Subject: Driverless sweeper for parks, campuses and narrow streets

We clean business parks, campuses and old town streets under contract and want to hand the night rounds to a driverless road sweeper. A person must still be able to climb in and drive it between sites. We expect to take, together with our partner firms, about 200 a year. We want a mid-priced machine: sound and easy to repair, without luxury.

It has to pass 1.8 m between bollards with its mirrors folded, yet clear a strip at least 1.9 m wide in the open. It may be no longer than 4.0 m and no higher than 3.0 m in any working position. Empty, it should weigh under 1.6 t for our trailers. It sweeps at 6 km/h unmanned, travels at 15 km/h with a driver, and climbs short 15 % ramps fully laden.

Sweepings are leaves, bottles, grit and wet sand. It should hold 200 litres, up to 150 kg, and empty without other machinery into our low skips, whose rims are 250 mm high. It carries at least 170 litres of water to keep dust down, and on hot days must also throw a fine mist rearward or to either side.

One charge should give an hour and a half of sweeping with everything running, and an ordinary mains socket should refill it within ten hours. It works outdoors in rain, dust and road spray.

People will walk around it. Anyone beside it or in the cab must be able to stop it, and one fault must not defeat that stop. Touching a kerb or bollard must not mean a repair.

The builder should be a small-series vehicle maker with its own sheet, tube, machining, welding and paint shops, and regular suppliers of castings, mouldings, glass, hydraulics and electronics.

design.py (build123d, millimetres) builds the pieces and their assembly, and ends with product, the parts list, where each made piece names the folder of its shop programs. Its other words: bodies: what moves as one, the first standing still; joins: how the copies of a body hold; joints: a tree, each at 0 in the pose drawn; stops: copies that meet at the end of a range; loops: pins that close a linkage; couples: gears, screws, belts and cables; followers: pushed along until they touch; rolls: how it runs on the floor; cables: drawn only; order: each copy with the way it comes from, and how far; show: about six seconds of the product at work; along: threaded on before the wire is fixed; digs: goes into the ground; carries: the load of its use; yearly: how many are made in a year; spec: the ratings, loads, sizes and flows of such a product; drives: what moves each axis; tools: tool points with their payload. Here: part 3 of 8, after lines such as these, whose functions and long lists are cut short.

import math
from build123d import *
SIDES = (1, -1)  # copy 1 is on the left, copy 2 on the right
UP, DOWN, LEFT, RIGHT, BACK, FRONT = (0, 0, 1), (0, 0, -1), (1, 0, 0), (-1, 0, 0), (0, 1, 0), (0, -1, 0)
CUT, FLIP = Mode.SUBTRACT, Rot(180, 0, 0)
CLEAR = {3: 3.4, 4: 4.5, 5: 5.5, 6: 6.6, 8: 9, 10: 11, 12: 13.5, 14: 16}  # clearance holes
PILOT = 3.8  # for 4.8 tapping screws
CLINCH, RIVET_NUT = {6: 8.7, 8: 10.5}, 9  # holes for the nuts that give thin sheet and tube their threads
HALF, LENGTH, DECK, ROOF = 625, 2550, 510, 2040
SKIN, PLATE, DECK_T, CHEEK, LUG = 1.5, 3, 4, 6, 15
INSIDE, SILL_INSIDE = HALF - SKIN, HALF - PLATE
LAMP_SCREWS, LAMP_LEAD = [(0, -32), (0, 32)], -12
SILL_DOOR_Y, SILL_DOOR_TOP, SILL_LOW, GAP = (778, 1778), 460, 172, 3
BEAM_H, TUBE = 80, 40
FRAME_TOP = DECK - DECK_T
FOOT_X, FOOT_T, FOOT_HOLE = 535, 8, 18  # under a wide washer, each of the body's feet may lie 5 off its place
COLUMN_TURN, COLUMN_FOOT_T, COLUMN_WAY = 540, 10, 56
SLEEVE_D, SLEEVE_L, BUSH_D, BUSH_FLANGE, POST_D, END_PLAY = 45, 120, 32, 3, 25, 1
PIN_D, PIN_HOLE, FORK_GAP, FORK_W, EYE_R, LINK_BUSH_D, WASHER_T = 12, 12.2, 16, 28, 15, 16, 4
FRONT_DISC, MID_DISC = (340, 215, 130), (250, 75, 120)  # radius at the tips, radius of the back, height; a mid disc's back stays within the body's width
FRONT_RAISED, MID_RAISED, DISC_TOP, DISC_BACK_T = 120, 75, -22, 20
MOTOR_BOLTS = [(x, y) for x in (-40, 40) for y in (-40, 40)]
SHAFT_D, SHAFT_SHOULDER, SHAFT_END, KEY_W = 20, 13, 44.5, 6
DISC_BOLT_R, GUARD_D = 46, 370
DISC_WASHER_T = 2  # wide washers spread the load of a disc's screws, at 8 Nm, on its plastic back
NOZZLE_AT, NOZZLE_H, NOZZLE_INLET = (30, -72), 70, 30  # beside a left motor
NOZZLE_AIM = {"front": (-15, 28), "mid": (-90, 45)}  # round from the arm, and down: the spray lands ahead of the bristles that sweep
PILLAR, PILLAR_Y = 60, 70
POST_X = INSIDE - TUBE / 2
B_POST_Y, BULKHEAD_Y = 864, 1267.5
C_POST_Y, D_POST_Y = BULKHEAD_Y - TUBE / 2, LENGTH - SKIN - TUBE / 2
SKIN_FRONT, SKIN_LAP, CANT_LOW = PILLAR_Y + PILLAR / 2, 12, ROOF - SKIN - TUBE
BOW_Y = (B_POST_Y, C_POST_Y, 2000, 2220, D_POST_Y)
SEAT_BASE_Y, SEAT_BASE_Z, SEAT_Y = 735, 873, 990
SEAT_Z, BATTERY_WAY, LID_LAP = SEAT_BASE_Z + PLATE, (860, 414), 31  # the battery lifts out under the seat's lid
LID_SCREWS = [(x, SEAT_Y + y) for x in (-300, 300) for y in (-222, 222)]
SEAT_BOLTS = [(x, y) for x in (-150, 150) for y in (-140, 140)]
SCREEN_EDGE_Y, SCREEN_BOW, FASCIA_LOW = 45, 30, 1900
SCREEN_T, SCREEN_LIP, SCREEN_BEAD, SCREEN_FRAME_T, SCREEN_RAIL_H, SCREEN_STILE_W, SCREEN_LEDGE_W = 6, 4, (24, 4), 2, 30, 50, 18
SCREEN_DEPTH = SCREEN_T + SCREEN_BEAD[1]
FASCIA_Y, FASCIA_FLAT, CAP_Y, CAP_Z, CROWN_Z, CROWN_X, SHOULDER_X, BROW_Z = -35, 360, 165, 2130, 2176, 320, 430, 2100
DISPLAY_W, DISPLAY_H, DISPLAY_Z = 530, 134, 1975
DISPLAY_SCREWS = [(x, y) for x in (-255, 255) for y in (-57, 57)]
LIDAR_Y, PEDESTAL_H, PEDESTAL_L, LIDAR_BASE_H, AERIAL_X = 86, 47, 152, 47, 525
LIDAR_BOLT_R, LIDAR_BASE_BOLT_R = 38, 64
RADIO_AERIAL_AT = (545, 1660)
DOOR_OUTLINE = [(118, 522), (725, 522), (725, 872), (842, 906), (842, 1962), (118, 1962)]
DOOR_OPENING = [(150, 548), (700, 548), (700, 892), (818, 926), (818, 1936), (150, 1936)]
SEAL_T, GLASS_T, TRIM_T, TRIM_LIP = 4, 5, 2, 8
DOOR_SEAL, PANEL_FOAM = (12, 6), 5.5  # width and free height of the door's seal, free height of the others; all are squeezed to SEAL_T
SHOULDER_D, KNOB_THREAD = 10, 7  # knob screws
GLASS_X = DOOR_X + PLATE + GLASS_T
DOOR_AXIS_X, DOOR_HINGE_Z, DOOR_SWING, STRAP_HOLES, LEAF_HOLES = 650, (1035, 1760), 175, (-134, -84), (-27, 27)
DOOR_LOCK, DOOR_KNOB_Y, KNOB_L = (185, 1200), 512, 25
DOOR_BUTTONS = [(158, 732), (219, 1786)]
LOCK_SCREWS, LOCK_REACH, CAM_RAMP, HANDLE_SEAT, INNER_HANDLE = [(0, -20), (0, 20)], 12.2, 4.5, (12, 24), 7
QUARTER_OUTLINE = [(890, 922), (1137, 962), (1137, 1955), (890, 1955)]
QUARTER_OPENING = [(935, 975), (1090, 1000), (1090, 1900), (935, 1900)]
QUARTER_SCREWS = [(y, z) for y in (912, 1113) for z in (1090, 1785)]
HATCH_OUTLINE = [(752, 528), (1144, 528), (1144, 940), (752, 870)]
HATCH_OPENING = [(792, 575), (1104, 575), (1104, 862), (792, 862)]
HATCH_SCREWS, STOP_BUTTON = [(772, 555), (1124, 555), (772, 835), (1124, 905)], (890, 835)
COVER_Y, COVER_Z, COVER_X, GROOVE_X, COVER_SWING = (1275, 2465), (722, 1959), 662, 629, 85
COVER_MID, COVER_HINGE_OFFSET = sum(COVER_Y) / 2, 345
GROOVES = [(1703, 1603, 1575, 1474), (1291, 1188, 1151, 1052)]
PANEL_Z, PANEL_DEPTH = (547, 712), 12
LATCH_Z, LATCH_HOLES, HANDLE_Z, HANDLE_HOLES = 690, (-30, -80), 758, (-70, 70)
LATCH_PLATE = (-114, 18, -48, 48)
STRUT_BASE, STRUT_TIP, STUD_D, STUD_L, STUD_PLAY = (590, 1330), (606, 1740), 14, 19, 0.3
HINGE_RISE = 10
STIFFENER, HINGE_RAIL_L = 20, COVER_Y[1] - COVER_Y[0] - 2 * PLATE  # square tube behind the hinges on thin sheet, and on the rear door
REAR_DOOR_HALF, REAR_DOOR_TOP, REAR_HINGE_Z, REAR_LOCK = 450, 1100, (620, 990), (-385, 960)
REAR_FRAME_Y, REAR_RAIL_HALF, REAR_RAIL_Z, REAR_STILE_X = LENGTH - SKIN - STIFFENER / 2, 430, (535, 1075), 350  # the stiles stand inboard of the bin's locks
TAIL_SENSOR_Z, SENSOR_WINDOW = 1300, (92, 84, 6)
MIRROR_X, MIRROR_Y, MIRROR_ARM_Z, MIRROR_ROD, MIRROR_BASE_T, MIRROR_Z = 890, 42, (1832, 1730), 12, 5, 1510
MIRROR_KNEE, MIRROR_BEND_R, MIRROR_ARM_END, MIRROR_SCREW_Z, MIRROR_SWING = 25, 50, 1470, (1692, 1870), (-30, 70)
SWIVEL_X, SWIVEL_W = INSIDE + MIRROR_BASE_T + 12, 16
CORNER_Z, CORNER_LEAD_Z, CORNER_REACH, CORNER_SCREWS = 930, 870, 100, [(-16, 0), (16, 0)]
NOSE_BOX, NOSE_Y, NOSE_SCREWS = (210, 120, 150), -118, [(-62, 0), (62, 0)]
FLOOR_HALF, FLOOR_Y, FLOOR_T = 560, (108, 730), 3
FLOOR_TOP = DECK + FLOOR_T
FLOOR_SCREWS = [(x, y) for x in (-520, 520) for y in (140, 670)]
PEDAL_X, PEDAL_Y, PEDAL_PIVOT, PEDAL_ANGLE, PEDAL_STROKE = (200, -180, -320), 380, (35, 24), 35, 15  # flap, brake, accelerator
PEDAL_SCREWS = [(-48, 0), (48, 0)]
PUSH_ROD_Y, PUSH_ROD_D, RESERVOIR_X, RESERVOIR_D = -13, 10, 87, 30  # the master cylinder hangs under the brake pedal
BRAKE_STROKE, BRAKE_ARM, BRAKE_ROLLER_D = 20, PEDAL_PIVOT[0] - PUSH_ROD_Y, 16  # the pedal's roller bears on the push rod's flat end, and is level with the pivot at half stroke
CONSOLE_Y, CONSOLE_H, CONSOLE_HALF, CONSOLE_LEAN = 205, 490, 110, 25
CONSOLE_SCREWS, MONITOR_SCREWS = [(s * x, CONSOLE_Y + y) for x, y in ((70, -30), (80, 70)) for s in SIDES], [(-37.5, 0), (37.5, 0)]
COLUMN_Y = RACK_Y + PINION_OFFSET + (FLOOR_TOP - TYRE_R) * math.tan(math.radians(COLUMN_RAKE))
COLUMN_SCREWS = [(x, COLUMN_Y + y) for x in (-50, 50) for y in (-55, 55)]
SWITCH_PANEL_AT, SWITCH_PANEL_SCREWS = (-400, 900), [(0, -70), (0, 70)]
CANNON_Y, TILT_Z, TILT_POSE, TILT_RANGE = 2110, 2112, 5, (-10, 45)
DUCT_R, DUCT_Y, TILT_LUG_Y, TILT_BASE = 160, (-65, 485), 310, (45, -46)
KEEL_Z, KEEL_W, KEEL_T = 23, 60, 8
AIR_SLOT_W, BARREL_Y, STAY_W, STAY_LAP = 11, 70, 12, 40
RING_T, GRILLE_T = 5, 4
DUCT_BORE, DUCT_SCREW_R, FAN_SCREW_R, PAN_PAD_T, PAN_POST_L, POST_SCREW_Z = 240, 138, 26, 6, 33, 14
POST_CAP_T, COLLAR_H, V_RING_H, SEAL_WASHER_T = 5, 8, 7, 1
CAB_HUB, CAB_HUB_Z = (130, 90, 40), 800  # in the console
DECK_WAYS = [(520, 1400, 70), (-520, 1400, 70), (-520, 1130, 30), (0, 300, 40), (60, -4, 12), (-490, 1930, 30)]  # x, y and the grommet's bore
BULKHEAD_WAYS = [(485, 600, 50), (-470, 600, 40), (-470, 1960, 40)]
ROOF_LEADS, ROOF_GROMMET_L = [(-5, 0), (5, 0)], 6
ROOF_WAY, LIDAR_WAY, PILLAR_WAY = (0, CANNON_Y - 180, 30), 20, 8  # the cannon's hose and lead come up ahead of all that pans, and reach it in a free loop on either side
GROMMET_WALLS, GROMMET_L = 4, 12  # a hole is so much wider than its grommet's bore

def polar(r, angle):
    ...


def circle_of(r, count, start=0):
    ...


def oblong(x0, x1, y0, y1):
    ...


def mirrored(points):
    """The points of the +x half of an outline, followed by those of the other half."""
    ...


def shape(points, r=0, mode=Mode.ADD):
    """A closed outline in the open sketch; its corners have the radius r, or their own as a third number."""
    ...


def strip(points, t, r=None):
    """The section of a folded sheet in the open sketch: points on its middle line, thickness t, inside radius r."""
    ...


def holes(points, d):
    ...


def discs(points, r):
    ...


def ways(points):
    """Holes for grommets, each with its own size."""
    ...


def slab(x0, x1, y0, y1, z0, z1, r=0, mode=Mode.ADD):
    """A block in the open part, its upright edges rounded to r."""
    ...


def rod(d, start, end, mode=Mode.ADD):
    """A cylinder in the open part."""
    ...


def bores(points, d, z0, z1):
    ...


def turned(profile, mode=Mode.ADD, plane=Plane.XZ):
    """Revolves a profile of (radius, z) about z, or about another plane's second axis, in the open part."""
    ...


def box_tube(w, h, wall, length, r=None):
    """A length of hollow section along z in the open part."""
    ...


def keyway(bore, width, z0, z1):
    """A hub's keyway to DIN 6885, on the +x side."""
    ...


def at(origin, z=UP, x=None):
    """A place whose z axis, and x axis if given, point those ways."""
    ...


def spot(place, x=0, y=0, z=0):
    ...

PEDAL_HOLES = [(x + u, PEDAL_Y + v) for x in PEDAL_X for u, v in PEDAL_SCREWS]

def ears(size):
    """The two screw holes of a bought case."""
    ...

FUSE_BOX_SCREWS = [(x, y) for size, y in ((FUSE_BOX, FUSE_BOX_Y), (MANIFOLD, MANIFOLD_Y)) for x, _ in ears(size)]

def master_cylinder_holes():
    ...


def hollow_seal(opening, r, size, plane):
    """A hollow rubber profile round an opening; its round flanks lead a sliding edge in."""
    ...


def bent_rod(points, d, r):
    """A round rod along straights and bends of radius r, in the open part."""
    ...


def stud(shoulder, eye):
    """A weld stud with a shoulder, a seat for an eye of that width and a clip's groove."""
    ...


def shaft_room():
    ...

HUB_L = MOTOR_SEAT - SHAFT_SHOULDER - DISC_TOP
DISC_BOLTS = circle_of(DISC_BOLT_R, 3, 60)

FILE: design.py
def make_disc_hub():
    with BuildPart() as part:
        bore = SHAFT_D / 2 + 0.01
        turned([(bore, 0.5), (bore + 0.5, 0), (59.5, 0), (60, 0.5), (60, 9.5), (59.5, 10), (20, 10), (20, HUB_L - 1), (19, HUB_L), (bore + 0.5, HUB_L), (bore, HUB_L - 0.5)])
        keyway(SHAFT_D, KEY_W, 0, HUB_L)
        bores(DISC_BOLTS, 8, 0, 10)
    return part.part


def disc_brush(tips, back, height, tufts):
    with BuildPart() as part:
        turned([(22, 0), (back, 0, 6), (back, -DISC_BACK_T), (22, -DISC_BACK_T)])
        bores(DISC_BOLTS, CLEAR[8], -DISC_BACK_T, 0)
        with BuildSketch(Plane.XZ, mode=Mode.PRIVATE) as section:
            root = max(back - 45, DISC_BOLT_R + 15)  # clear of the screws' washers
            shape([(back - 9, -DISC_BACK_T + 4), (tips, -height + 14), (tips - 14, -height), (tips - 85, -height), (root, -DISC_BACK_T + 4)])
        tuft = extrude(Plane.XZ * section.sketch_local, 3.6, both=True, mode=Mode.PRIVATE)
        with PolarLocations(0, tufts):
            add(tuft)
    return part.part


def make_front_disc():
    return disc_brush(*FRONT_DISC, 120)


def make_mid_disc():
    return disc_brush(*MID_DISC, 48)


def make_disc_washer():  # ISO 7093
    with BuildPart() as part:
        turned(oblong(4.2, 12, 0, DISC_WASHER_T))
    return part.part


def make_spray_nozzle(kind):
    with BuildPart() as part:
        turned([(0, -CHEEK), (3, -CHEEK), (3, 0), (9, 0), (9, 10), (6, 10), (6, NOZZLE_H), (0, NOZZLE_H)])
        head = Pos(0, 0, NOZZLE_H) * Rot(0, NOZZLE_AIM[kind][1], 0)
        rod(20, spot(head, -14), spot(head, 16))
        rod(12, spot(head, 16), spot(head, 28))
    return part.part


# ---------------------------------------------------------------- Mist cannon

PAN_SEAT = ROOF - SKIN - PAN_PAD_T
PAN_POST_Z = PAN_SEAT + SHAFT_SHOULDER
DUCT_SCREWS = circle_of(DUCT_SCREW_R, 6)
FAN_SCREWS = circle_of(FAN_SCREW_R, 3, 90)


def make_pan_pad():
    with BuildPart() as part:
        with BuildSketch():
            RectangleRounded(200, BOW_Y[3] - BOW_Y[2] - TUBE, 5)
            holes([(0, 0)], 32)
            holes(MOTOR_BOLTS, CLEAR[8])
        extrude(amount=PAN_PAD_T)
    return part.part


def make_pan_motor():
    with BuildPart() as part:
        slab(-52, 52, -52, 52, 0, 70, 8)
        rod(64, (-20, 30, 36), (-170, 30, 36))
        shaft_room()
        bores(MOTOR_BOLTS, 8, 0, 18)
    return part.part


def make_pan_post():
    with BuildPart() as part:
        bore, r = SHAFT_D / 2 + 0.01, SLEEVE_D / 2
        turned([(bore, 0.5), (bore + 0.5, 0), (r - 0.5, 0), (r, 0.5), (r, PAN_POST_L - 0.5), (r - 0.5, PAN_POST_L), (bore + 0.5, PAN_POST_L), (bore, PAN_POST_L - 0.5)])
        keyway(SHAFT_D, KEY_W, 0, PAN_POST_L)
        rod(8, (-bore + 1, 0, POST_SCREW_Z), (-r, 0, POST_SCREW_Z), CUT)
    return part.part


def make_post_cap():  # closes the post's bore and keyway against rain
    with BuildPart() as part:
        with BuildSketch():
            Circle(SLEEVE_D / 2)
        extrude(amount=POST_CAP_T)
    return part.part


def make_pan_collar():  # welded tight to the roof with 309L, it keeps standing water from the shaft's hole; the post's V-ring runs on its top
    with BuildPart() as part:
        bore = SLEEVE_D / 2 + 1.5
        turned([(bore, 0), (37, 0), (37, PLATE), (31, PLATE), (31, COLLAR_H - 0.5), (30.5, COLLAR_H), (bore + 0.5, COLLAR_H), (bore, COLLAR_H - 0.5)])
    return part.part


def make_pan_seal():  # V-ring V-45A as fitted
    with BuildPart() as part:
        r = SLEEVE_D / 2 - 0.3
        turned([(r, V_RING_H), (r, 2), (r + 5, -0.3), (r + 5.6, 0.5), (r + 2, 2.6), (r + 5.3, 3), (r + 3.5, V_RING_H)])
    return part.part


def make_seal_washer():
    with BuildPart() as part:
        turned(oblong(4.35, 7, 0, SEAL_WASHER_T))
    return part.part


def make_tilt_head():
    with BuildPart() as part:
        with BuildSketch(Plane.YZ):
            seat, r, (y, z) = PAN_POST_Z + PAN_POST_L + POST_CAP_T - TILT_Z, SLEEVE_D / 2, TILT_BASE
            shape([(-20, seat), (r, seat), (r, z - 4), (y - 8, z - 14, 10), (y + 14, z - 14, 13), (y + 14, z + 14, 13), (34, z + 30), (EYE_R, EYE_R, 14), (-EYE_R, EYE_R, 14)])
            holes([(0, 0), TILT_BASE], PIN_HOLE)
        extrude(amount=LUG / 2, both=True)
    return part.part


def make_tilt_ear():
    with BuildPart() as part:
        with BuildSketch(Plane.YZ):
            shape([(-30, KEEL_Z), (-14, -EYE_R, 12), (14, -EYE_R, 12), (30, KEEL_Z)])
            holes([(0, 0)], PIN_HOLE)
        extrude(amount=CHEEK / 2, both=True)
    return part.part


def make_duct_keel():  # carries the ears and the actuator's lug, and leads their loads into the two rings
    with BuildPart() as part:
        slab(-KEEL_W / 2, KEEL_W / 2, -KEEL_T / 2, KEEL_T / 2, DUCT_Y[0] - RING_T, DUCT_Y[1] + RING_T)
    return part.part


def make_fan_barrel():  # shrouds the blades and leads their air to the mouth; the duct's side slots feed the fan round its outside
    with BuildPart() as part:
        turned(oblong(DUCT_BORE / 2, DUCT_BORE / 2 + SKIN, BARREL_Y, DUCT_Y[1]))
    return part.part


def make_barrel_stay():  # three centre the barrel's inlet on the ring that carries the fan
    with BuildPart() as part:
        with BuildSketch(Plane.XZ):
            shape(oblong(DUCT_BORE / 2 + SKIN, DUCT_BORE / 2 + SKIN + STAY_W, DUCT_Y[0], BARREL_Y + STAY_LAP))
        extrude(amount=PLATE / 2, both=True)
    return part.part


def make_duct_half():
    with BuildPart() as part:
        r = DUCT_R - SKIN / 2 / math.cos(math.radians(30))
        with BuildSketch():
            x, y = polar(0.5, 120)  # the seam's root gap
            strip(mirrored([(r + x, y), polar(r, 60)]), SKIN)
        extrude(amount=(DUCT_Y[1] - DUCT_Y[0]) / 2, both=True)
        for angle in (30, 150):  # air slots
            with BuildSketch(Plane((*polar(r * math.cos(math.radians(30)), angle), 0), x_dir=UP, z_dir=(*polar(1, angle), 0))):
                with GridLocations(30, 0, 8, 1):
                    SlotOverall(62, AIR_SLOT_W, rotation=55)
            extrude(amount=SKIN, both=True, mode=CUT)
    return part.part


def make_duct_ring():
    with BuildPart() as part:
        with BuildSketch():
            shape(circle_of(DUCT_R, 6), 3)
            holes([(0, 0)], DUCT_BORE)
            holes(DUCT_SCREWS, 5)
        extrude(amount=RING_T)
    return part.part


def make_grille():
    with BuildPart() as part:
        with BuildSketch():
            shape(circle_of(DUCT_R, 6), 3)
            for r in range(54, DUCT_BORE // 2, AIR_SLOT_W + GRILLE_T):
                for start in range(0, 360, 60):
                    web = math.degrees((AIR_SLOT_W / 2 + GRILLE_T) / r)
                    SlotArc(Edge.make_circle(r, start_angle=start + web, end_angle=start + 60 - web), AIR_SLOT_W, mode=CUT)
            holes([(0, 0)], 30)
            holes(DUCT_SCREWS + FAN_SCREWS, CLEAR[5])
        extrude(amount=GRILLE_T)
    return part.part


def make_cannon_motor():
    with BuildPart() as part:
        turned([(0, 0), (38, 0), (38, 20), (48, 30), (48, 160, 8), (6.05, 160), (6.05, 99.9), (0, 99.9)])
        bores(FAN_SCREWS, 5, 0, 12)
    return part.part


def make_cannon_fan():  # its tips pass 3 from the barrel
    with BuildPart() as part:
        turned([(0, 100), (6, 100), (6, 160.2), (40, 160.2), (40, 205, 20), (0, 205)])
        with PolarLocations(76, 7), Locations(Pos(0, 0, 180) * Rot(35, 0, 0)):
            Box(78, 52, 2)
    return part.part


def make_nozzle_ring():
    with BuildPart() as part:
        turned([(DUCT_BORE / 2 - 12, 0), (DUCT_BORE / 2 + 8, 0), (DUCT_BORE / 2 + 8, 14, 5), (DUCT_BORE / 2 - 12, 14, 5)])
        for r in range(5, DUCT_BORE // 2 - 14, 12):  # wire guard
            turned(oblong(r, r + 2, 0, 2))
        with PolarLocations(DUCT_BORE / 4 - 2, 3):
            Box(DUCT_BORE / 2 - 16, 3, 2, align=(Align.CENTER, Align.CENTER, Align.MIN))
        for x, y in DUCT_SCREWS[::2]:
            rod(24, (x, y, 0), (x, y, GRILLE_T))
        for x, y in circle_of(DUCT_BORE / 2 - 2, 8, 22.5):
            rod(9, (x, y, 10), (x, y, 28))
        bores(DUCT_SCREWS[::2], CLEAR[5], 0, GRILLE_T)
    return part.part


# ---------------------------------------------------------------- Cab and rear body

PILLAR_X = INSIDE - PILLAR / 2
SCREEN_HALF = INSIDE - PILLAR
SCREEN_R = (SCREEN_HALF**2 + SCREEN_BOW**2) / (2 * SCREEN_BOW)
HOLDER_Y = B_POST_Y + (B_POST_Y - DOOR_KNOB_Y) * math.cos(math.radians(180 - DOOR_SWING)) - 15
HOLDER_L = DOOR_AXIS_X - HALF + (B_POST_Y - DOOR_KNOB_Y) * math.sin(math.radians(DOOR_SWING)) + (GLASS_X + KNOB_L - DOOR_AXIS_X) * math.cos(math.radians(DOOR_SWING)) - 0.9
LEAF_SCREWS = [(B_POST_Y, z + v) for z in DOOR_HINGE_Z for v in LEAF_HOLES]
STRAP_SCREWS = [(B_POST_Y + u, z) for z in DOOR_HINGE_Z for u in STRAP_HOLES]
LATCH_SCREWS = [(COVER_MID, LATCH_Z + v) for v in LATCH_HOLES]


def make_pillar():
    with BuildPart() as part:
        box_tube(PILLAR, PILLAR, 3, ROOF - SKIN - DECK, 8)
        for z in MIRROR_SCREW_Z:
            rod(RIVET_NUT, (PILLAR / 2, 0, z - DECK), (PILLAR / 2 - 4, 0, z - DECK), CUT)
        rod(PILLAR_WAY + GROMMET_WALLS, (-PILLAR / 2, 0, CORNER_LEAD_Z - DECK), (PILLAR / 2, 0, CORNER_LEAD_Z - DECK), CUT)  # the corner sensor's lead
    return part.part


def make_door_post():
    with BuildPart() as part:
        box_tube(TUBE, TUBE, 2, CANT_LOW - SEAT_BASE_Z)
        for _, z in LEAF_SCREWS:
            rod(CLEAR[6], (0, 0, z - SEAT_BASE_Z), (TUBE / 2, 0, z - SEAT_BASE_Z), CUT)
            rod(CLEAR[10], (0, 0, z - SEAT_BASE_Z), (-TUBE / 2, 0, z - SEAT_BASE_Z), CUT)  # the screw's head passes this wall
    return part.part


def make_body_post():
    with BuildPart() as part:
        box_tube(TUBE, TUBE, 2, CANT_LOW - DECK)
    return part.part


def make_cant_rail():
    with BuildPart() as part:
        box_tube(TUBE, TUBE, 2, LENGTH - SKIN - SKIN_FRONT)
    return part.part


def make_roof_bow():
    with BuildPart() as part:
        box_tube(TUBE, TUBE, 2, 2 * POST_X - TUBE)
    return part.part


def make_header():
    with BuildPart() as part:
        box_tube(TUBE, TUBE, 2, 2 * SCREEN_HALF)
    return part.part


def foot(reach):
    with BuildPart() as part:
        with BuildSketch():
            shape([(-20, -20, 8), (reach, -20), (reach, 20), (-20, 20, 8)])
            holes([(0, 0)], 8)
        extrude(amount=FOOT_T)
    return part.part


def make_pillar_foot():
    return foot(SCREEN_HALF - FOOT_X)


def make_post_foot():
    return foot(POST_X - TUBE / 2 - FOOT_X)


def make_pad():  # catch for a cab door's lock, seat for a strut's stud
    with BuildPart() as part:
        with BuildSketch():
            RectangleRounded(40, 80, 4)
        extrude(amount=CHEEK)
    return part.part


def make_strut_post():  # carries a rear strut's pad
    with BuildPart() as part:
        box_tube(TUBE, TUBE, 2, D_POST_Y - TUBE / 2 - COVER_Y[1] - CHEEK)
    return part.part


def make_side_skin():
    with BuildPart() as part:
        with BuildSketch(Plane.YZ):
            lap = SKIN_FRONT - SKIN_LAP
            shape([(lap, DECK), (LENGTH, DECK), (LENGTH, ROOF), (SKIN_FRONT, ROOF), (SKIN_FRONT, FASCIA_LOW), (lap, FASCIA_LOW)])
            for opening in (DOOR_OPENING, QUARTER_OPENING, HATCH_OPENING):
                shape(opening, 20, CUT)
            shape(oblong(COVER_Y[0] - GAP, COVER_Y[1] + GAP, COVER_Z[0] + 20, COVER_Z[1] + GAP), 2, CUT)
            holes(LEAF_SCREWS + [(HOLDER_Y, DOOR_LOCK[1])], CLEAR[6])
            holes(QUARTER_SCREWS + HATCH_SCREWS, CLINCH[6])
            holes(LATCH_SCREWS, 14)
        extrude(amount=SKIN / 2, both=True)
    return part.part


def make_roof():
    with BuildPart() as part:
        with BuildSketch():
            shape(oblong(-INSIDE, INSIDE, CAP_Y, LENGTH))
            holes([(0, CANNON_Y)], 32)
            holes([(x, CANNON_Y + y) for x, y in MOTOR_BOLTS], CLEAR[8])
            holes([RADIO_AERIAL_AT], CLEAR[12])
            ways([ROOF_WAY])
        extrude(amount=SKIN)
    return part.part


def make_bulkhead():
    with BuildPart() as part:
        with BuildSketch(Plane.XZ):
            shape(mirrored([(INSIDE, DECK), (INSIDE, CANT_LOW), (INSIDE - TUBE, CANT_LOW), (INSIDE - TUBE, ROOF - SKIN)]))
            ways(BULKHEAD_WAYS)
        extrude(amount=SKIN)
    return part.part


def make_rear_skin():
    with BuildPart() as part:
        with BuildSketch(Plane.XZ):
            shape(mirrored([(REAR_DOOR_HALF, REAR_DOOR_TOP, 3), (REAR_DOOR_HALF, DECK), (INSIDE, DECK), (INSIDE, ROOF - SKIN)]))
            with Locations((0, 1640)), GridLocations(220, 32, 4, 9):  # the fans' outlet
                SlotOverall(190, 11, mode=CUT)
            with Locations((0, TAIL_SENSOR_Z)):
                RectangleRounded(*SENSOR_WINDOW, mode=CUT)
                holes(NOSE_SCREWS, CLEAR[5])
        extrude(amount=SKIN)
    return part.part


def make_rear_door():
    with BuildPart() as part:
        with BuildSketch(Plane.XZ):
            shape(oblong(-REAR_DOOR_HALF + GAP, REAR_DOOR_HALF - GAP, DECK + GAP, REAR_DOOR_TOP - GAP), 4)
            holes([REAR_LOCK], 19)
            holes([(REAR_LOCK[0], REAR_LOCK[1] + v) for _, v in LOCK_SCREWS], CLEAR[4])
        extrude(amount=SKIN)
    return part.part

def make_rear_door_rail():  # two rails and two stiles keep the door from twisting
    with BuildPart() as part:
        box_tube(STIFFENER, STIFFENER, SKIN, 2 * REAR_RAIL_HALF)
    return part.part


def make_rear_door_stile():
    with BuildPart() as part:
        box_tube(STIFFENER, STIFFENER, SKIN, REAR_RAIL_Z[1] - REAR_RAIL_Z[0] - STIFFENER)
    return part.part


def make_seat_base():
    with BuildPart() as part:
        with BuildSketch(Plane.YZ):
            strip([(SEAT_BASE_Y + PLATE / 2, DECK), (SEAT_BASE_Y + PLATE / 2, SEAT_BASE_Z - PLATE / 2), (BULKHEAD_Y, SEAT_BASE_Z - PLATE / 2)], PLATE)
        extrude(amount=INSIDE, both=True)
        with BuildSketch(Plane.XY.offset(SEAT_BASE_Z)):
            with Locations(*[(s * POST_X, C_POST_Y) for s in SIDES]):
                Rectangle(TUBE, TUBE)
            with Locations((0, SEAT_Y)):
                RectangleRounded(*BATTERY_WAY, 10)
            discs(LID_SCREWS, CLINCH[6] / 2)
        extrude(amount=-PLATE, mode=CUT)
    return part.part


def make_seat_lid():
    with BuildPart() as part:
        with BuildSketch():
            with Locations((0, SEAT_Y)):
                RectangleRounded(*(size + 2 * LID_LAP for size in BATTERY_WAY), 12)
            holes([(x, SEAT_Y + y) for x, y in SEAT_BOLTS], CLEAR[8])
            holes(LID_SCREWS + [(SWITCH_PANEL_AT[0] + x, SWITCH_PANEL_AT[1] + y) for x, y in SWITCH_PANEL_SCREWS], CLEAR[6])
            holes([SWITCH_PANEL_AT], 24)
        extrude(amount=PLATE)
    return part.part


def wing_y(x):
    """The fascia's face, which sweeps back from its flat middle to the corners."""
    return FASCIA_Y * (HALF - x) / (HALF - FASCIA_FLAT)


CROWN_LEAN = math.degrees(math.atan((wing_y(SHOULDER_X) - FASCIA_Y) / (CAP_Z - BROW_Z)))


def fascia_band(rear, z0, z1):
    """A strip folded round the cab's front, in the open part."""
    with BuildSketch(Plane.XY.offset(z0)) as plan:
        side = HALF - SKIN / 2
        strip(mirrored([(side, rear), (side, wing_y(side) + SKIN / 2), (FASCIA_FLAT, FASCIA_Y + SKIN / 2)]), SKIN)
    extrude(plan.sketch, z1 - z0, dir=UP)


def make_fascia():
    with BuildPart() as part:
        fascia_band(SKIN_FRONT, FASCIA_LOW, ROOF)
        with BuildSketch(Plane.XZ):
            with Locations((0, DISPLAY_Z)):
                RectangleRounded(DISPLAY_W - 40, DISPLAY_H - 34, 4)
                discs(DISPLAY_SCREWS, PILOT / 2)
        extrude(amount=-FASCIA_Y + 1, mode=CUT)
    return part.part


def make_cap_front():  # the roof cap stands on the fascia, with a seam at the roof's height
    with BuildPart() as part:
        fascia_band(CAP_Y, ROOF, CAP_Z)
        with BuildSketch(Plane.XZ):
            shape(mirrored([(FASCIA_FLAT - 1, BROW_Z), (SHOULDER_X, CAP_Z)]))
        extrude(amount=-FASCIA_Y + 1, mode=CUT)
    return part.part


def make_crown_face():
    with BuildPart() as part:
        with BuildSketch():
            slant = 1 / math.cos(math.radians(CROWN_LEAN))
            shape(mirrored([(FASCIA_FLAT - 1, 0.5), (SHOULDER_X - 1.2, (CAP_Z - BROW_Z) * slant), (CROWN_X, (CROWN_Z - BROW_Z) * slant)]))
        extrude(amount=-SKIN)
    return part.part


def cap_line(drop):
    return mirrored([(INSIDE, CAP_Z - drop), (SHOULDER_X, CAP_Z - drop), (CROWN_X, CROWN_Z - drop)])


def make_cap_top():
    with BuildPart() as part:
        with BuildSketch(Plane.XZ.offset(-CAP_Y + SKIN)):
            strip(cap_line(SKIN / 2), SKIN)
        extrude(amount=CAP_Y - FASCIA_Y)
        with BuildSketch(Plane.XY.offset(ROOF)):
            crown = FASCIA_Y + (CROWN_Z - BROW_Z) * math.tan(math.radians(CROWN_LEAN))
            shape(mirrored([(INSIDE, CAP_Y), (INSIDE, 1.6, 2), (SHOULDER_X, wing_y(SHOULDER_X) + 1.7), (CROWN_X, crown + SKIN)]))
        extrude(amount=200, mode=Mode.INTERSECT)
        bores([(0, LIDAR_Y)], LIDAR_WAY + GROMMET_WALLS, CROWN_Z - SKIN, CROWN_Z)
        bores([(s * AERIAL_X, LIDAR_Y) for s in SIDES], CLEAR[12], CAP_Z - SKIN, CAP_Z)
    return part.part


def make_cap_back():
    with BuildPart() as part:
        with BuildSketch(Plane.XZ):
            shape([*cap_line(0), (-INSIDE, ROOF - SKIN), (INSIDE, ROOF - SKIN)])
        extrude(amount=SKIN)
    return part.part


def make_soffit():
    with BuildPart() as part:
        with BuildSketch():
            front = PILLAR_Y - PILLAR / 2
            shape(mirrored([(SCREEN_HALF, SKIN_FRONT), (SCREEN_HALF, front), (INSIDE, front), (INSIDE, 1.6, 2), (FASCIA_FLAT, FASCIA_Y + SKIN + 0.05)]))
        extrude(amount=SKIN)
    return part.part


PEDESTAL = [(138, 0.6), (121, PEDESTAL_H - PLATE / 2)]
LIDAR_BASE_BOLTS, LIDAR_BOLTS = circle_of(LIDAR_BASE_BOLT_R, 4, 45), circle_of(LIDAR_BOLT_R, 4)


def make_pedestal():
    with BuildPart() as part:
        with BuildSketch(Plane.XZ):
            strip(mirrored(PEDESTAL), PLATE)
        extrude(amount=PEDESTAL_L / 2 - SKIN, both=True)
        bores(LIDAR_BASE_BOLTS, CLINCH[6], PEDESTAL_H - PLATE, PEDESTAL_H)
        bores([(0, 0)], LIDAR_WAY + GROMMET_WALLS, PEDESTAL_H - PLATE, PEDESTAL_H)
    return part.part


def make_pedestal_end():
    with BuildPart() as part:
        with BuildSketch(Plane.XZ):
            shape(mirrored([(PEDESTAL[0][0] + 1.8, 0), (PEDESTAL[1][0] + 1, PEDESTAL_H, 6)]))
        extrude(amount=SKIN / 2, both=True)
    return part.part


def make_lidar_base():
    with BuildPart() as part:
        turned([(50, 0), (74.5, 0), (75, 0.5), (75, LIDAR_BASE_H - 2), (73, LIDAR_BASE_H), (12, LIDAR_BASE_H), (12, LIDAR_BASE_H - 10), (50, LIDAR_BASE_H - 10)])
        bores(LIDAR_BASE_BOLTS, CLEAR[6], 0, LIDAR_BASE_H)
        bores(LIDAR_BOLTS, CLEAR[5], LIDAR_BASE_H - 10, LIDAR_BASE_H)
    return part.part


def make_lidar():
    with BuildPart() as part:
        turned([(0, 0), (52, 0), (52, 27, 2), (0, 27)])
        bores(LIDAR_BOLTS, 5, 0, 10)
    return part.part


def make_lidar_window():
    with BuildPart() as part:
        turned([(0, 27), (51, 27), (52, 72), (53, 72), (53, 83, 5), (0, 83)])
    return part.part


def make_aerial():
    with BuildPart() as part:
        turned([(0, -14), (6, -14), (6, 0), (74, 0), (74, 8, 5), (40, 20, 80), (0, 20)])
    return part.part


def make_radio_aerial():
    with BuildPart() as part:
        turned([(0, -14), (6, -14), (6, 0), (28, 0), (26, 25, 10), (0, 25)])
    return part.part


def make_display():
    with BuildPart() as part:
        slab(-DISPLAY_W / 2, DISPLAY_W / 2, -DISPLAY_H / 2, DISPLAY_H / 2, 0, 4, 3)
        slab(-DISPLAY_W / 2 + 22, DISPLAY_W / 2 - 22, -DISPLAY_H / 2 + 19, DISPLAY_H / 2 - 19, -35, 0, 4)
        with Locations((0, 0, 4)), GridLocations(20, 17, 24, 7):
            Box(10, 9, 6, mode=CUT)
        bores(DISPLAY_SCREWS, CLEAR[5], 0, 4)
    return part.part


def curved_band(inset, t, half, z0, z1, mode=Mode.ADD):
    """A piece of the windscreen's cylinder, in the open part."""
    with BuildSketch(Plane.XY.offset(z0)) as plan:
        with Locations((0, SCREEN_EDGE_Y - SCREEN_BOW + SCREEN_R)):
            Circle(SCREEN_R - inset)
            Circle(SCREEN_R - inset - t, mode=CUT)
        shape(oblong(-half, half, 0, SKIN_FRONT), mode=Mode.INTERSECT)
    extrude(plan.sketch, z1 - z0, mode=mode)


SCREEN_LOW = DECK + PLATE


def screen_edge(margin):
    """Half the width, the bottom and the top of the windscreen's opening, less that margin."""
    return SCREEN_HALF - margin, SCREEN_LOW + margin, FASCIA_LOW - margin


def make_windscreen():
    with BuildPart() as part:
        curved_band(0, SCREEN_T, *screen_edge(SCREEN_LIP))
    return part.part


def make_windscreen_bond():  # direct glazing: the bead of adhesive between the primed glass and the primed flange
    with BuildPart() as part:
        width, t = SCREEN_BEAD
        curved_band(SCREEN_T, t, *screen_edge(SCREEN_LIP))
        curved_band(0, SCREEN_DEPTH + 1, *screen_edge(SCREEN_LIP + width), CUT)
    return part.part


def make_windscreen_seal():  # trims the gap round the glass's edge, and sets the glass on the ledge while the bead cures
    with BuildPart() as part:
        curved_band(0, SCREEN_DEPTH, *screen_edge(0))
        curved_band(-1, SCREEN_DEPTH + 2, *screen_edge(SCREEN_LIP + 1), CUT)  # the glass squeezes it by 1
        curved_band(SCREEN_T, SCREEN_DEPTH, *screen_edge(SCREEN_LIP), CUT)
    return part.part


def make_windscreen_rail():  # two rails and two stiles make the flange that the glass is bonded to
    with BuildPart() as part:
        curved_band(SCREEN_DEPTH, SCREEN_FRAME_T, SCREEN_HALF, 0, SCREEN_RAIL_H)
    return part.part


def make_windscreen_stile():
    with BuildPart() as part:
        slab(-SCREEN_STILE_W / 2, SCREEN_STILE_W / 2, 0, SCREEN_FRAME_T, SCREEN_LOW + SCREEN_RAIL_H, FASCIA_LOW - SCREEN_RAIL_H)
    return part.part


def make_windscreen_ledge():  # carries the glass's weight
    with BuildPart() as part:
        curved_band(0, SCREEN_LEDGE_W, SCREEN_HALF, DECK, SCREEN_LOW)
    return part.part


def door_holes(screw, button):
    holes(DOOR_BUTTONS, button)
    holes(STRAP_SCREWS + [(DOOR_KNOB_Y, DOOR_LOCK[1])], screw)


def make_door_frame():
    with BuildPart() as part:
        with BuildSketch(Plane.YZ):
            shape(DOOR_OUTLINE, 18)
            shape([(172, 565), (685, 565), (685, 1068), (800, 1068), (800, 1182), (225, 1182, 8), (225, 1160, 8), (172, 1160)], 20, CUT)
            shape([(160, 1240), (225, 1240, 8), (225, 1218, 8), (800, 1218), (800, 1690), (160, 1690)], 20, CUT)
            shape(oblong(235, 700, 1730, 1895), 35, CUT)
            door_holes(CLEAR[6], CLINCH[6])
            holes([DOOR_LOCK], 19)
            holes([(DOOR_LOCK[0], DOOR_LOCK[1] + v) for _, v in LOCK_SCREWS], CLEAR[4])
        extrude(amount=PLATE / 2, both=True)
    return part.part


def make_door_glass():
    with BuildPart() as part:
        with BuildSketch(Plane.YZ):
            shape(DOOR_OUTLINE, 18)
            door_holes(10, SHOULDER_D + 2)
            with Locations(DOOR_LOCK):  # one cut-out clears the lock's spindle and both screws; all webs are to EN 12150-1
                SlotCenterToCenter(LOCK_SCREWS[1][1] - LOCK_SCREWS[0][1], 20, rotation=90, mode=CUT)
        extrude(amount=GLASS_T / 2, both=True)
    return part.part


def edge_trim(outline, r, hinges=()):
    """A rubber trim round a pane's edge, with a lip on its outer face that is notched for hinges at these heights."""
    with BuildPart() as part:
        with BuildSketch(Plane.YZ):
            shape(outline, r)
            offset(amount=TRIM_T)
            shape(outline, r, CUT)
        extrude(amount=-GLASS_T)
        with BuildSketch(Plane.YZ):
            shape(outline, r)
            offset(amount=TRIM_T)
            offset(amount=-TRIM_T - TRIM_LIP, mode=CUT)
            for z in hinges:
                shape(oblong(B_POST_Y - 50, B_POST_Y, z - 21, z + 21), mode=CUT)
        extrude(amount=TRIM_T)
    return part.part


def make_door_trim():
    return edge_trim(DOOR_OUTLINE, 18, DOOR_HINGE_Z)


def make_quarter_trim():
    return edge_trim(QUARTER_OUTLINE, 15)


def make_door_seal():
    return hollow_seal(DOOR_OPENING, 20, DOOR_SEAL, Plane.YZ)


def make_quarter_glass():
    with BuildPart() as part:
        with BuildSketch(Plane.YZ):
            shape(QUARTER_OUTLINE, 15)
            holes(QUARTER_SCREWS, SHOULDER_D + 2)
        extrude(amount=GLASS_T / 2, both=True)
    return part.part


def make_quarter_seal():
    with BuildPart() as part:
        with BuildSketch(Plane.YZ):
            shape(QUARTER_OUTLINE, 15)
            shape(QUARTER_OPENING, 20, CUT)
            holes(QUARTER_SCREWS, SHOULDER_D + 1)
        extrude(amount=PANEL_FOAM / 2, both=True)
    return part.part


def knob_screw(shoulder):  # the shoulder seats on the skin and so sets the seal's squeeze
    with BuildPart() as part:
        tip = -shoulder - KNOB_THREAD
        turned([(0, tip), (3, tip), (3, -shoulder), (SHOULDER_D / 2, -shoulder), (SHOULDER_D / 2, 0), (13, 0), (13, 10, 5), (0, 10)])
    return part.part


def make_glass_button():
    return knob_screw(GLASS_T + SEAL_T)


def make_door_button():
    return knob_screw(GLASS_T)


def make_hatch_knob():
    return knob_screw(2 + SEAL_T)


def make_hatch():
    with BuildPart() as part:
        with BuildSketch(Plane.YZ):
            shape(HATCH_OUTLINE, 14)
            holes(HATCH_SCREWS, SHOULDER_D + 1)
            holes([STOP_BUTTON], 22.3)  # 22 mm push-button hole
        extrude(amount=1, both=True)
    return part.part


def make_hatch_seal():
    with BuildPart() as part:
        with BuildSketch(Plane.YZ):
            shape([(744, 521), (1152, 521), (1152, 950), (744, 877)], 16)
            shape(HATCH_OPENING, 20, CUT)
            holes(HATCH_SCREWS, SHOULDER_D + 1)
        extrude(amount=PANEL_FOAM / 2, both=True)
    return part.part


def make_stop_button():
    with BuildPart() as part:
        turned([(0, -45), (9.5, -45), (9.5, -14), (11, -14), (11, 1), (14, 1), (14, 14), (20, 14), (20, 28, 7), (0, 30)])
    return part.part


def make_stop_collar():
    with BuildPart() as part:
        turned([(11.1, 0), (38, 0), (38, 1), (11.1, 1)])
    return part.part


def make_button_nut():
    with BuildPart() as part:
        with BuildSketch():
            RegularPolygon(14, 6, major_radius=False)
            holes([(0, 0)], 22)
        extrude(amount=6)
    return part.part


def cover_strip(k):
    face, flange, low = COVER_X - SKIN / 2, HALF - SKIN / 2, COVER_Z[0] + SKIN / 2
    lines = [[(flange, COVER_Z[1]), (flange, COVER_Z[1] - 21), (face, COVER_Z[1] - 52)]]
    for top, upper, lower, bottom in GROOVES:
        seam = (GROOVE_X, (upper + lower) / 2)
        lines[-1] += [(face, top), (GROOVE_X, upper), seam]
        lines.append([seam, (GROOVE_X, lower), (face, bottom)])
    lines[-1] += [(face, low), (HALF, low)]
    with BuildPart() as part:
        with BuildSketch(Plane.XZ):
            strip(lines[k], SKIN)
        extrude(amount=(COVER_Y[1] - COVER_Y[0]) / 2 - PLATE, both=True)
        for u in HANDLE_HOLES * (k == 2):
            rod(CLEAR[6], (COVER_X - 2, u, HANDLE_Z), (COVER_X, u, HANDLE_Z), CUT)
    return part.part


def make_cover_top():
    return cover_strip(0)


def make_cover_middle():
    return cover_strip(1)


def make_cover_bottom():
    return cover_strip(2)


def make_cover_end():
    with BuildPart() as part:
        with BuildSketch(Plane.XZ):
            x, z = STRUT_TIP
            top, back = COVER_Z[1], INSIDE - STIFFENER - PLATE
            tab = [(INSIDE, top - 21), (INSIDE, top), (back, top, 3), (back, top - STIFFENER - PLATE, 3), (HALF, top - 3 * STIFFENER)]  # takes the hinge rail's end
            shape([(HALF, COVER_Z[0]), (COVER_X, COVER_Z[0], 3), (COVER_X, top - 52), (HALF, top - 21), *tab, (HALF, z + 50), (x - 16, z + 16, 12), (x - 16, z - 16, 12), (HALF, z - 50)])
            holes([STRUT_TIP], 14.1)
        extrude(amount=PLATE / 2, both=True)
    return part.part


def make_hinge_rail():  # stitch-welded along both edges behind a skin or a cover, it spreads the hinges' load
    with BuildPart() as part:
        box_tube(STIFFENER, STIFFENER, SKIN, HINGE_RAIL_L)
    return part.part


def make_lower_panel():
    with BuildPart() as part:
        with BuildSketch(Plane.XZ):
            face, low, high = PANEL_DEPTH - SKIN / 2, PANEL_Z[0] + SKIN / 2, PANEL_Z[1] - SKIN / 2
            strip([(0, low), (face, low), (face, high), (0, high)], SKIN)
        extrude(amount=COVER_Y[1] - COVER_MID, both=True)
        for _, z in LATCH_SCREWS:
            rod(CLEAR[6], (PANEL_DEPTH - 2, 0, z), (PANEL_DEPTH, 0, z), CUT)
    return part.part


LATCH_RISE = COVER_X + 1 - HALF - PANEL_DEPTH  # the lever passes 1 clear of the cover


def make_latch_body():
    with BuildPart() as part:
        low, high, left, right = LATCH_PLATE
        slab(*LATCH_PLATE, 0, SKIN, 8)
        for x, y in oblong(low + 12, high - 12, left + 12, right - 12):  # rivet heads
            rod(9, (x, y, SKIN), (x, y, SKIN + 2))
        fillet(part.edges().group_by(Axis.Z)[-1], 1.5)
        slab(-105, -16, -22, 22, 0, 12, 6)
        slab(-20, 20, -22, 22, 0, LATCH_RISE, 12)
        bores([(0, 0)], 12.1, 2, LATCH_RISE)
        bores([(v, 0) for v in LATCH_HOLES], 6, 0, 10)
    return part.part


def make_latch_lever():
    with BuildPart() as part:
        slab(-26, 50, -14, 14, LATCH_RISE + 0.1, LATCH_RISE + 8, 10)
        rod(12, (0, 0, 2.1), (0, 0, LATCH_RISE + 1))
    return part.part


def make_cover_handle():
    with BuildPart() as part:
        with BuildSketch(Plane.XZ):
            shape(mirrored([(60, 20, 4), (60, 0), (82, 0), (82, 30, 10)]))
        extrude(amount=10, both=True)
        bores([(u, 0) for u in HANDLE_HOLES], 6, 0, 12)
    return part.part


def make_strut_stud():
    return stud(STUD_L, 10)


def strut_eye():
    rod(22, (-5, 0, 0), (5, 0, 0))


def make_strut_tube():
    with BuildPart() as part:
        strut_eye()
        rod(9, (0, 0, 8), (0, 0, 24))
        rod(22, (0, 0, 24), (0, 0, 375))
        rod(PIN_D + 0.05, (-5, 0, 0), (5, 0, 0), CUT)
        bores([(0, 0)], 10.1, 50, 375)
    return part.part


def make_strut_rod():
    with BuildPart() as part:
        strut_eye()
        rod(9.9, (0, 0, -8), (0, 0, -345))
        rod(PIN_D + 0.05, (-5, 0, 0), (5, 0, 0), CUT)
    return part.part


def make_hinge_pin():  # weld-on hinge, 80 long: the axis is z, the surface lies at -x, the frame at +y
    with BuildPart() as part:
        turned([(0, -40), (8, -40, 6), (8, -0.1), (4, -0.1), (4, 28), (0, 28)])
        slab(-HINGE_RISE, -2, 2, 14, -34, -0.1)
    return part.part


def make_hinge_socket():
    with BuildPart() as part:
        turned([(4.05, 0), (8, 0), (8, 40, 6), (0, 40), (0, 28.1), (4.05, 28.1)])
        slab(-HINGE_RISE, -4.2, -14, -2, 0, 34)
    return part.part


def make_door_leaf():  # the axis is z, the body's side lies at -x
    with BuildPart() as part:
        base = HALF - DOOR_AXIS_X
        slab(base, base + 10, -18, 22, -38, 38, 3)
        for z0, z1 in ((-38, -20), (20, 38)):
            slab(base, 10, -10, 10, z0, z1, 9)
        rod(8, (0, 0, -20), (0, 0, 20))
        for v in LEAF_HOLES:
            rod(6, (base, 0, v), (base + 14, 0, v), CUT)
    return part.part


def make_door_strap():
    with BuildPart() as part:
        base = GLASS_X - DOOR_AXIS_X
        with BuildSketch():
            shape([(base, -22), (base, -165), (5, -160, 8), (8, 0), (-6, 0)])
            Circle(10)
            holes([(0, 0)], 8.1)
        extrude(amount=19.9, both=True)
        for u in STRAP_HOLES:
            rod(6, (base, u, 0), (base + 12, u, 0), CUT)
    return part.part


def make_lock_body():
    with BuildPart() as part:
        slab(-14, 14, -28, 28, -LOCK_REACH + 0.1, 0, 8)
        bores([(0, 0)], 16.1, -LOCK_REACH, 0)
        bores([(0, 0)], 20.1, -8.1, -3.9)
        bores(LOCK_SCREWS, 4, -10, 0)
    return part.part


def lock_cam(seats, rise=0):
    """A lock's spindle and cam, with two flats at each seat of a handle or key."""
    with BuildPart() as part:
        low, high = min(-LOCK_REACH, *map(min, seats)), HANDLE_SEAT[1]
        turned([(0, low), (8, low), (8, -8), (10, -8), (10, -4), (8, -4), (8, high, 1), (0, high)])
        slab(-9, 30, -9, 9, -LOCK_REACH - 3, -LOCK_REACH, 3)
        with BuildSketch(Plane.XY.offset(rise - LOCK_REACH - CAM_RAMP)) as tip:  # its ramps draw a door onto its seal
            shape(oblong(22, 54, -11, 11))
        extrude(tip.sketch, CAM_RAMP, taper=60)
        extrude(tip.sketch, -1.5)
        for s in SIDES:
            for seat in seats:
                slab(-9, 9, *sorted((s * 5, s * 9)), *sorted(seat), mode=CUT)
    return part.part


def make_lock_cam():
    return lock_cam([HANDLE_SEAT])


def make_door_cam():  # the cab's doors open from inside too
    return lock_cam([HANDLE_SEAT, [-z - INNER_HANDLE for z in HANDLE_SEAT]], 0.5)


HANDLE_SCREW_Z = sum(HANDLE_SEAT) / 2


def lock_handle(*grip):
    with BuildPart() as part:
        slab(-16, 16, -16, 16, HANDLE_SEAT[0], 30, 15)
        slab(*grip)
        with BuildSketch(Plane.XY.offset(HANDLE_SEAT[0])):
            Circle(8.05)
            Rectangle(20, 10.1, mode=Mode.INTERSECT)
        extrude(amount=HANDLE_SEAT[1] - HANDLE_SEAT[0], mode=CUT)
        rod(5, (0, 0, HANDLE_SCREW_Z), (0, 16, HANDLE_SCREW_Z), CUT)
    return part.part


def make_door_handle():
    return lock_handle(-115, 0, -11, 11, 22, 34, 9)


def make_wing_handle():
    return lock_handle(-22, 22, -5, 5, 29, 46, 4)


def buffer(length):
    with BuildPart() as part:
        turned([(3, 0), (17, 0), (17, 6), (12, 10), (12, length, 2), (0, length), (0, 17), (3, 17)])
    return part.part


def make_door_knob():
    return buffer(KNOB_L)


def make_door_holder():
    return buffer(HOLDER_L)


def mirror_path(s, z):
    """From the swivel on the pillar out to the mirror's upright."""
    x = SWIVEL_X + SWIVEL_W / 2
    return [(0, 0, z), (s * MIRROR_KNEE, 0, z), (s * (MIRROR_X - x), MIRROR_Y - PILLAR_Y, z)]


def mirror_arm_path(s):
    path = mirror_path(s, 0)
    return [*path, (*path[-1][:2], MIRROR_ARM_END - MIRROR_ARM_Z[0])]


def mirror_stay_path():
    start, knee, end = map(Vector, mirror_path(1, 0))
    return [tuple(start), tuple(knee), tuple(end - (end - knee).normalized() * MIRROR_ROD / 2)]


def make_left_mirror_arm():
    with BuildPart() as part:
        bent_rod(mirror_arm_path(1), MIRROR_ROD, MIRROR_BEND_R)
    return part.part


def make_right_mirror_arm():
    return mirror(make_left_mirror_arm(), Plane.YZ)


def make_mirror_stay():
    with BuildPart() as part:
        bent_rod(mirror_stay_path(), MIRROR_ROD, MIRROR_BEND_R)
    return part.part


def make_mirror_strut():
    with BuildPart() as part:
        rod(10, (0, 0, 0), (0, 0, MIRROR_ARM_Z[0] - MIRROR_ARM_Z[1] - MIRROR_ROD))
    return part.part


SWIVEL_Z = (MIRROR_ARM_Z[1] - 10, MIRROR_ARM_Z[0] + 10)


def make_mirror_foot():  # the axis is z, the pillar lies at -x
    with BuildPart() as part:
        base = INSIDE - SWIVEL_X
        with BuildSketch(Plane.YZ.offset(base)):
            shape(oblong(-17, 17, MIRROR_SCREW_Z[0] - 11, MIRROR_SCREW_Z[1] + 11), 8)
            holes([(0, z) for z in MIRROR_SCREW_Z], CLEAR[6])
        extrude(amount=MIRROR_BASE_T)
        for z0, z1 in ((SWIVEL_Z[0] - 12, SWIVEL_Z[0] - 0.1), (SWIVEL_Z[1] + 0.1, SWIVEL_Z[1] + 12)):
            slab(base, 9, -9, 9, z0, z1, 6)
        rod(8, (0, 0, SWIVEL_Z[0] - 1), (0, 0, SWIVEL_Z[1] + 1))
    return part.part


def make_mirror_swivel():
    with BuildPart() as part:
        slab(-SWIVEL_W / 2, SWIVEL_W / 2, -SWIVEL_W / 2, SWIVEL_W / 2, *SWIVEL_Z, 2)
        bores([(0, 0)], 8.1, *SWIVEL_Z)
    return part.part


def make_mirror():
    with BuildPart() as part:
        with Locations((0, 42, 0)):
            Box(165, 56, 320)
        fillet(part.edges().filter_by(Axis.Y), 34)
        fillet(part.faces().sort_by(Axis.Y)[0].edges(), 26)
        slab(-16, 16, -14, 16, -30, 30, 8)
        bores([(0, 0)], MIRROR_ROD, -30, 30)
        with BuildSketch(Plane.XZ.offset(-70)):
            RectangleRounded(149, 304, 27)
        extrude(amount=6, mode=CUT)
    return part.part


def make_corner_bracket():
    with BuildPart() as part:
        with BuildSketch(Plane.YZ.offset(-27)):
            strip(mirrored([(31, -45), (31, -1)]), 2)
        extrude(amount=CORNER_REACH + 66)
        with BuildSketch():
            shape([(0, 0), (-27, -27), (-27, 27)])
            discs([(CORNER_REACH + x, y) for x, y in CORNER_SCREWS], CLEAR[5] / 2)
        extrude(amount=-2, mode=CUT)
    return part.part


def make_corner_sensor():
    with BuildPart() as part:
        turned([(0, 0), (27, 0), (27, -46), (38, -46), (38, -66), (34, -66), (34, -100, 33), (0, -100)])
        bores(CORNER_SCREWS, 5, -10, 0)
    return part.part


def make_nose_box():
    with BuildPart() as part:
        width, depth, height = NOSE_BOX
        with BuildSketch():
            strip(mirrored([(width / 2 - 1, depth), (width / 2 - 1, 1)]), 2)
        extrude(amount=height - 6)
        with BuildSketch(Plane.YZ):
            strip([(1, 0), (1, height - 1), (depth, height - 1)], 2)
        extrude(amount=width / 2 - 4, both=True)
        with BuildSketch(Plane.XZ.offset(-2)):
            with Locations((0, height / 2 + 5)):
                RectangleRounded(*SENSOR_WINDOW)
                discs(NOSE_SCREWS, CLEAR[5] / 2)
        extrude(amount=2, mode=CUT)
    return part.part


def make_nose_sensor():
    with BuildPart() as part:
        slab(-74, 74, -48, 48, 0, 70, 8)
        turned([(0, 0), (30, 0), (24, 5), (0, 5)], CUT)
        bores(NOSE_SCREWS, 5, 0, 12)
    return part.part


def grommet_rim(bore, length):
    seat = (bore + GROMMET_WALLS) / 2 + 0.4
    return [(bore / 2 + 4, 2), (bore / 2 + 4, 0), (seat, 0), (seat, 3.5 - length), (seat + 0.4, 3 - length), (seat - 1, -length)]


def make_grommet(bore, length):
    with BuildPart() as part:
        turned([(bore / 2, 2), *grommet_rim(bore, length), (bore / 2, -length)])
    return part.part


def make_roof_grommet():
    with BuildPart() as part:
        turned([(0, 2), *grommet_rim(ROOF_WAY[2], ROOF_GROMMET_L), (0, -ROOF_GROMMET_L)])
        bores(ROOF_LEADS, 8.4, -ROOF_GROMMET_L, 2)
    return part.part


def make_lamp():
    with BuildPart() as part:
        turned([(0, 0), (48, 0), (48, 12), (44, 24, 14), (0, 30)])
        bores(LAMP_SCREWS, CLEAR[3], 0, 30)
        bores(LAMP_SCREWS, 8, 12, 30)
    return part.part


def make_sonar():
    with BuildPart() as part:
        turned([(0, -28), (10, -28), (10, 0), (19, 0), (17, 5), (9, 5), (9, 2), (0, 2)])
    return part.part


# ---------------------------------------------------------------- Controls and electrics

def make_floor():  # tread plate; its pattern is left off
    with BuildPart() as part:
        with BuildSketch():
            shape(oblong(-FLOOR_HALF, FLOOR_HALF, *FLOOR_Y), 10)
            holes(FLOOR_SCREWS + PEDAL_HOLES + CONSOLE_SCREWS + FUSE_BOX_SCREWS, CLEAR[6])
            holes(COLUMN_SCREWS, CLEAR[8])
            master_cylinder_holes()
            holes([(0, COLUMN_Y)], COLUMN_WAY)
            ways(DECK_WAYS[3:4])
        extrude(amount=FLOOR_T)
    return part.part


MONITOR = Pos(0, CONSOLE_Y + PLATE / 2, FLOOR_TOP + CONSOLE_H) * Rot(CONSOLE_LEAN, 0, 0) * at((0, PLATE / 2, 90), BACK)
HUB_SEAT = at((0, CONSOLE_Y + PLATE, CAB_HUB_Z), BACK)


def make_console():
    with BuildPart() as part:
        web, low, (y, z) = CONSOLE_Y + PLATE / 2, FLOOR_TOP + CHEEK, polar(150, 90 + CONSOLE_LEAN)
        with BuildSketch(Plane.YZ):
            strip([(web, low), (web, FLOOR_TOP + CONSOLE_H), (web + y, FLOOR_TOP + CONSOLE_H + z)], PLATE)
        extrude(amount=CONSOLE_HALF - 2 * PLATE, both=True)
        with BuildSketch(Plane.XY.offset(low)):
            strip(mirrored([(CONSOLE_HALF - PLATE / 2, CONSOLE_Y + 80), (CONSOLE_HALF - PLATE / 2, web)]), PLATE)
        extrude(amount=CONSOLE_H - CHEEK - 2 * PLATE)
        with Locations(MONITOR):
            bores(MONITOR_SCREWS, CLEAR[5], -PLATE, 0)
        with Locations(HUB_SEAT):
            bores(ears(CAB_HUB), CLINCH[6], -PLATE, 0)
    return part.part


def make_console_foot():
    with BuildPart() as part:
        with BuildSketch():
            shape(mirrored([(CONSOLE_HALF + 8, CONSOLE_Y - 45), (CONSOLE_HALF + 8, CONSOLE_Y + 88), (32, CONSOLE_Y + 88), (32, CONSOLE_Y + 62)]), 8)
            holes(CONSOLE_SCREWS, CLEAR[6])
        extrude(amount=CHEEK)
    return part.part


def make_monitor():
    with BuildPart() as part:
        slab(-105, 105, -68, 68, 0, 34, 10)
        slab(-90, 90, -54, 54, 32, 34, 3, CUT)
        bores(MONITOR_SCREWS, 5, 0, 15)
    return part.part


def make_pedal_base():
    with BuildPart() as part:
        y, z = PEDAL_PIVOT
        slab(-60, 60, -60, 55, 0, 6, 8)
        for s in SIDES:
            slab(*sorted((s * 32.2, s * 38)), y - 14, y + 14, 6, z + 12)
        rod(8, (-33, y, z), (33, y, z))
        bores(PEDAL_SCREWS, CLEAR[6], 0, 6)
        bores([(0, PUSH_ROD_Y)], PUSH_ROD_D + 4, 0, 6)
    return part.part


def make_pedal():
    with BuildPart() as part:
        slab(-32, 32, -190, 0, 0, 10, 8)
        rod(22, (-32, 0, 0), (32, 0, 0))
        for k in range(7):
            slab(-26, 26, -176 + 20 * k, -168 + 20 * k, 10, 13)
        rod(8.1, (-32, 0, 0), (32, 0, 0), CUT)
    return part.part


def make_brake_pedal():  # the roller is drawn as one with its two ribs
    tread = make_pedal()
    with BuildPart() as part:
        add(tread)
        y, z = polar(-BRAKE_ARM, PEDAL_ANGLE - BRAKE_STROKE / 2)
        with BuildSketch(*(Plane.YZ.offset(s * 10) for s in SIDES)):
            shape([(-12, 0), (y - 36, 0), (y - 5, z - 7, 7), (y + 5, z - 7, 7)])
        extrude(amount=3, both=True)
        rod(BRAKE_ROLLER_D, (-7, y, z), (7, y, z))
    return part.part


MASTER_SEAT = FRAME_TOP - FLOOR_TOP
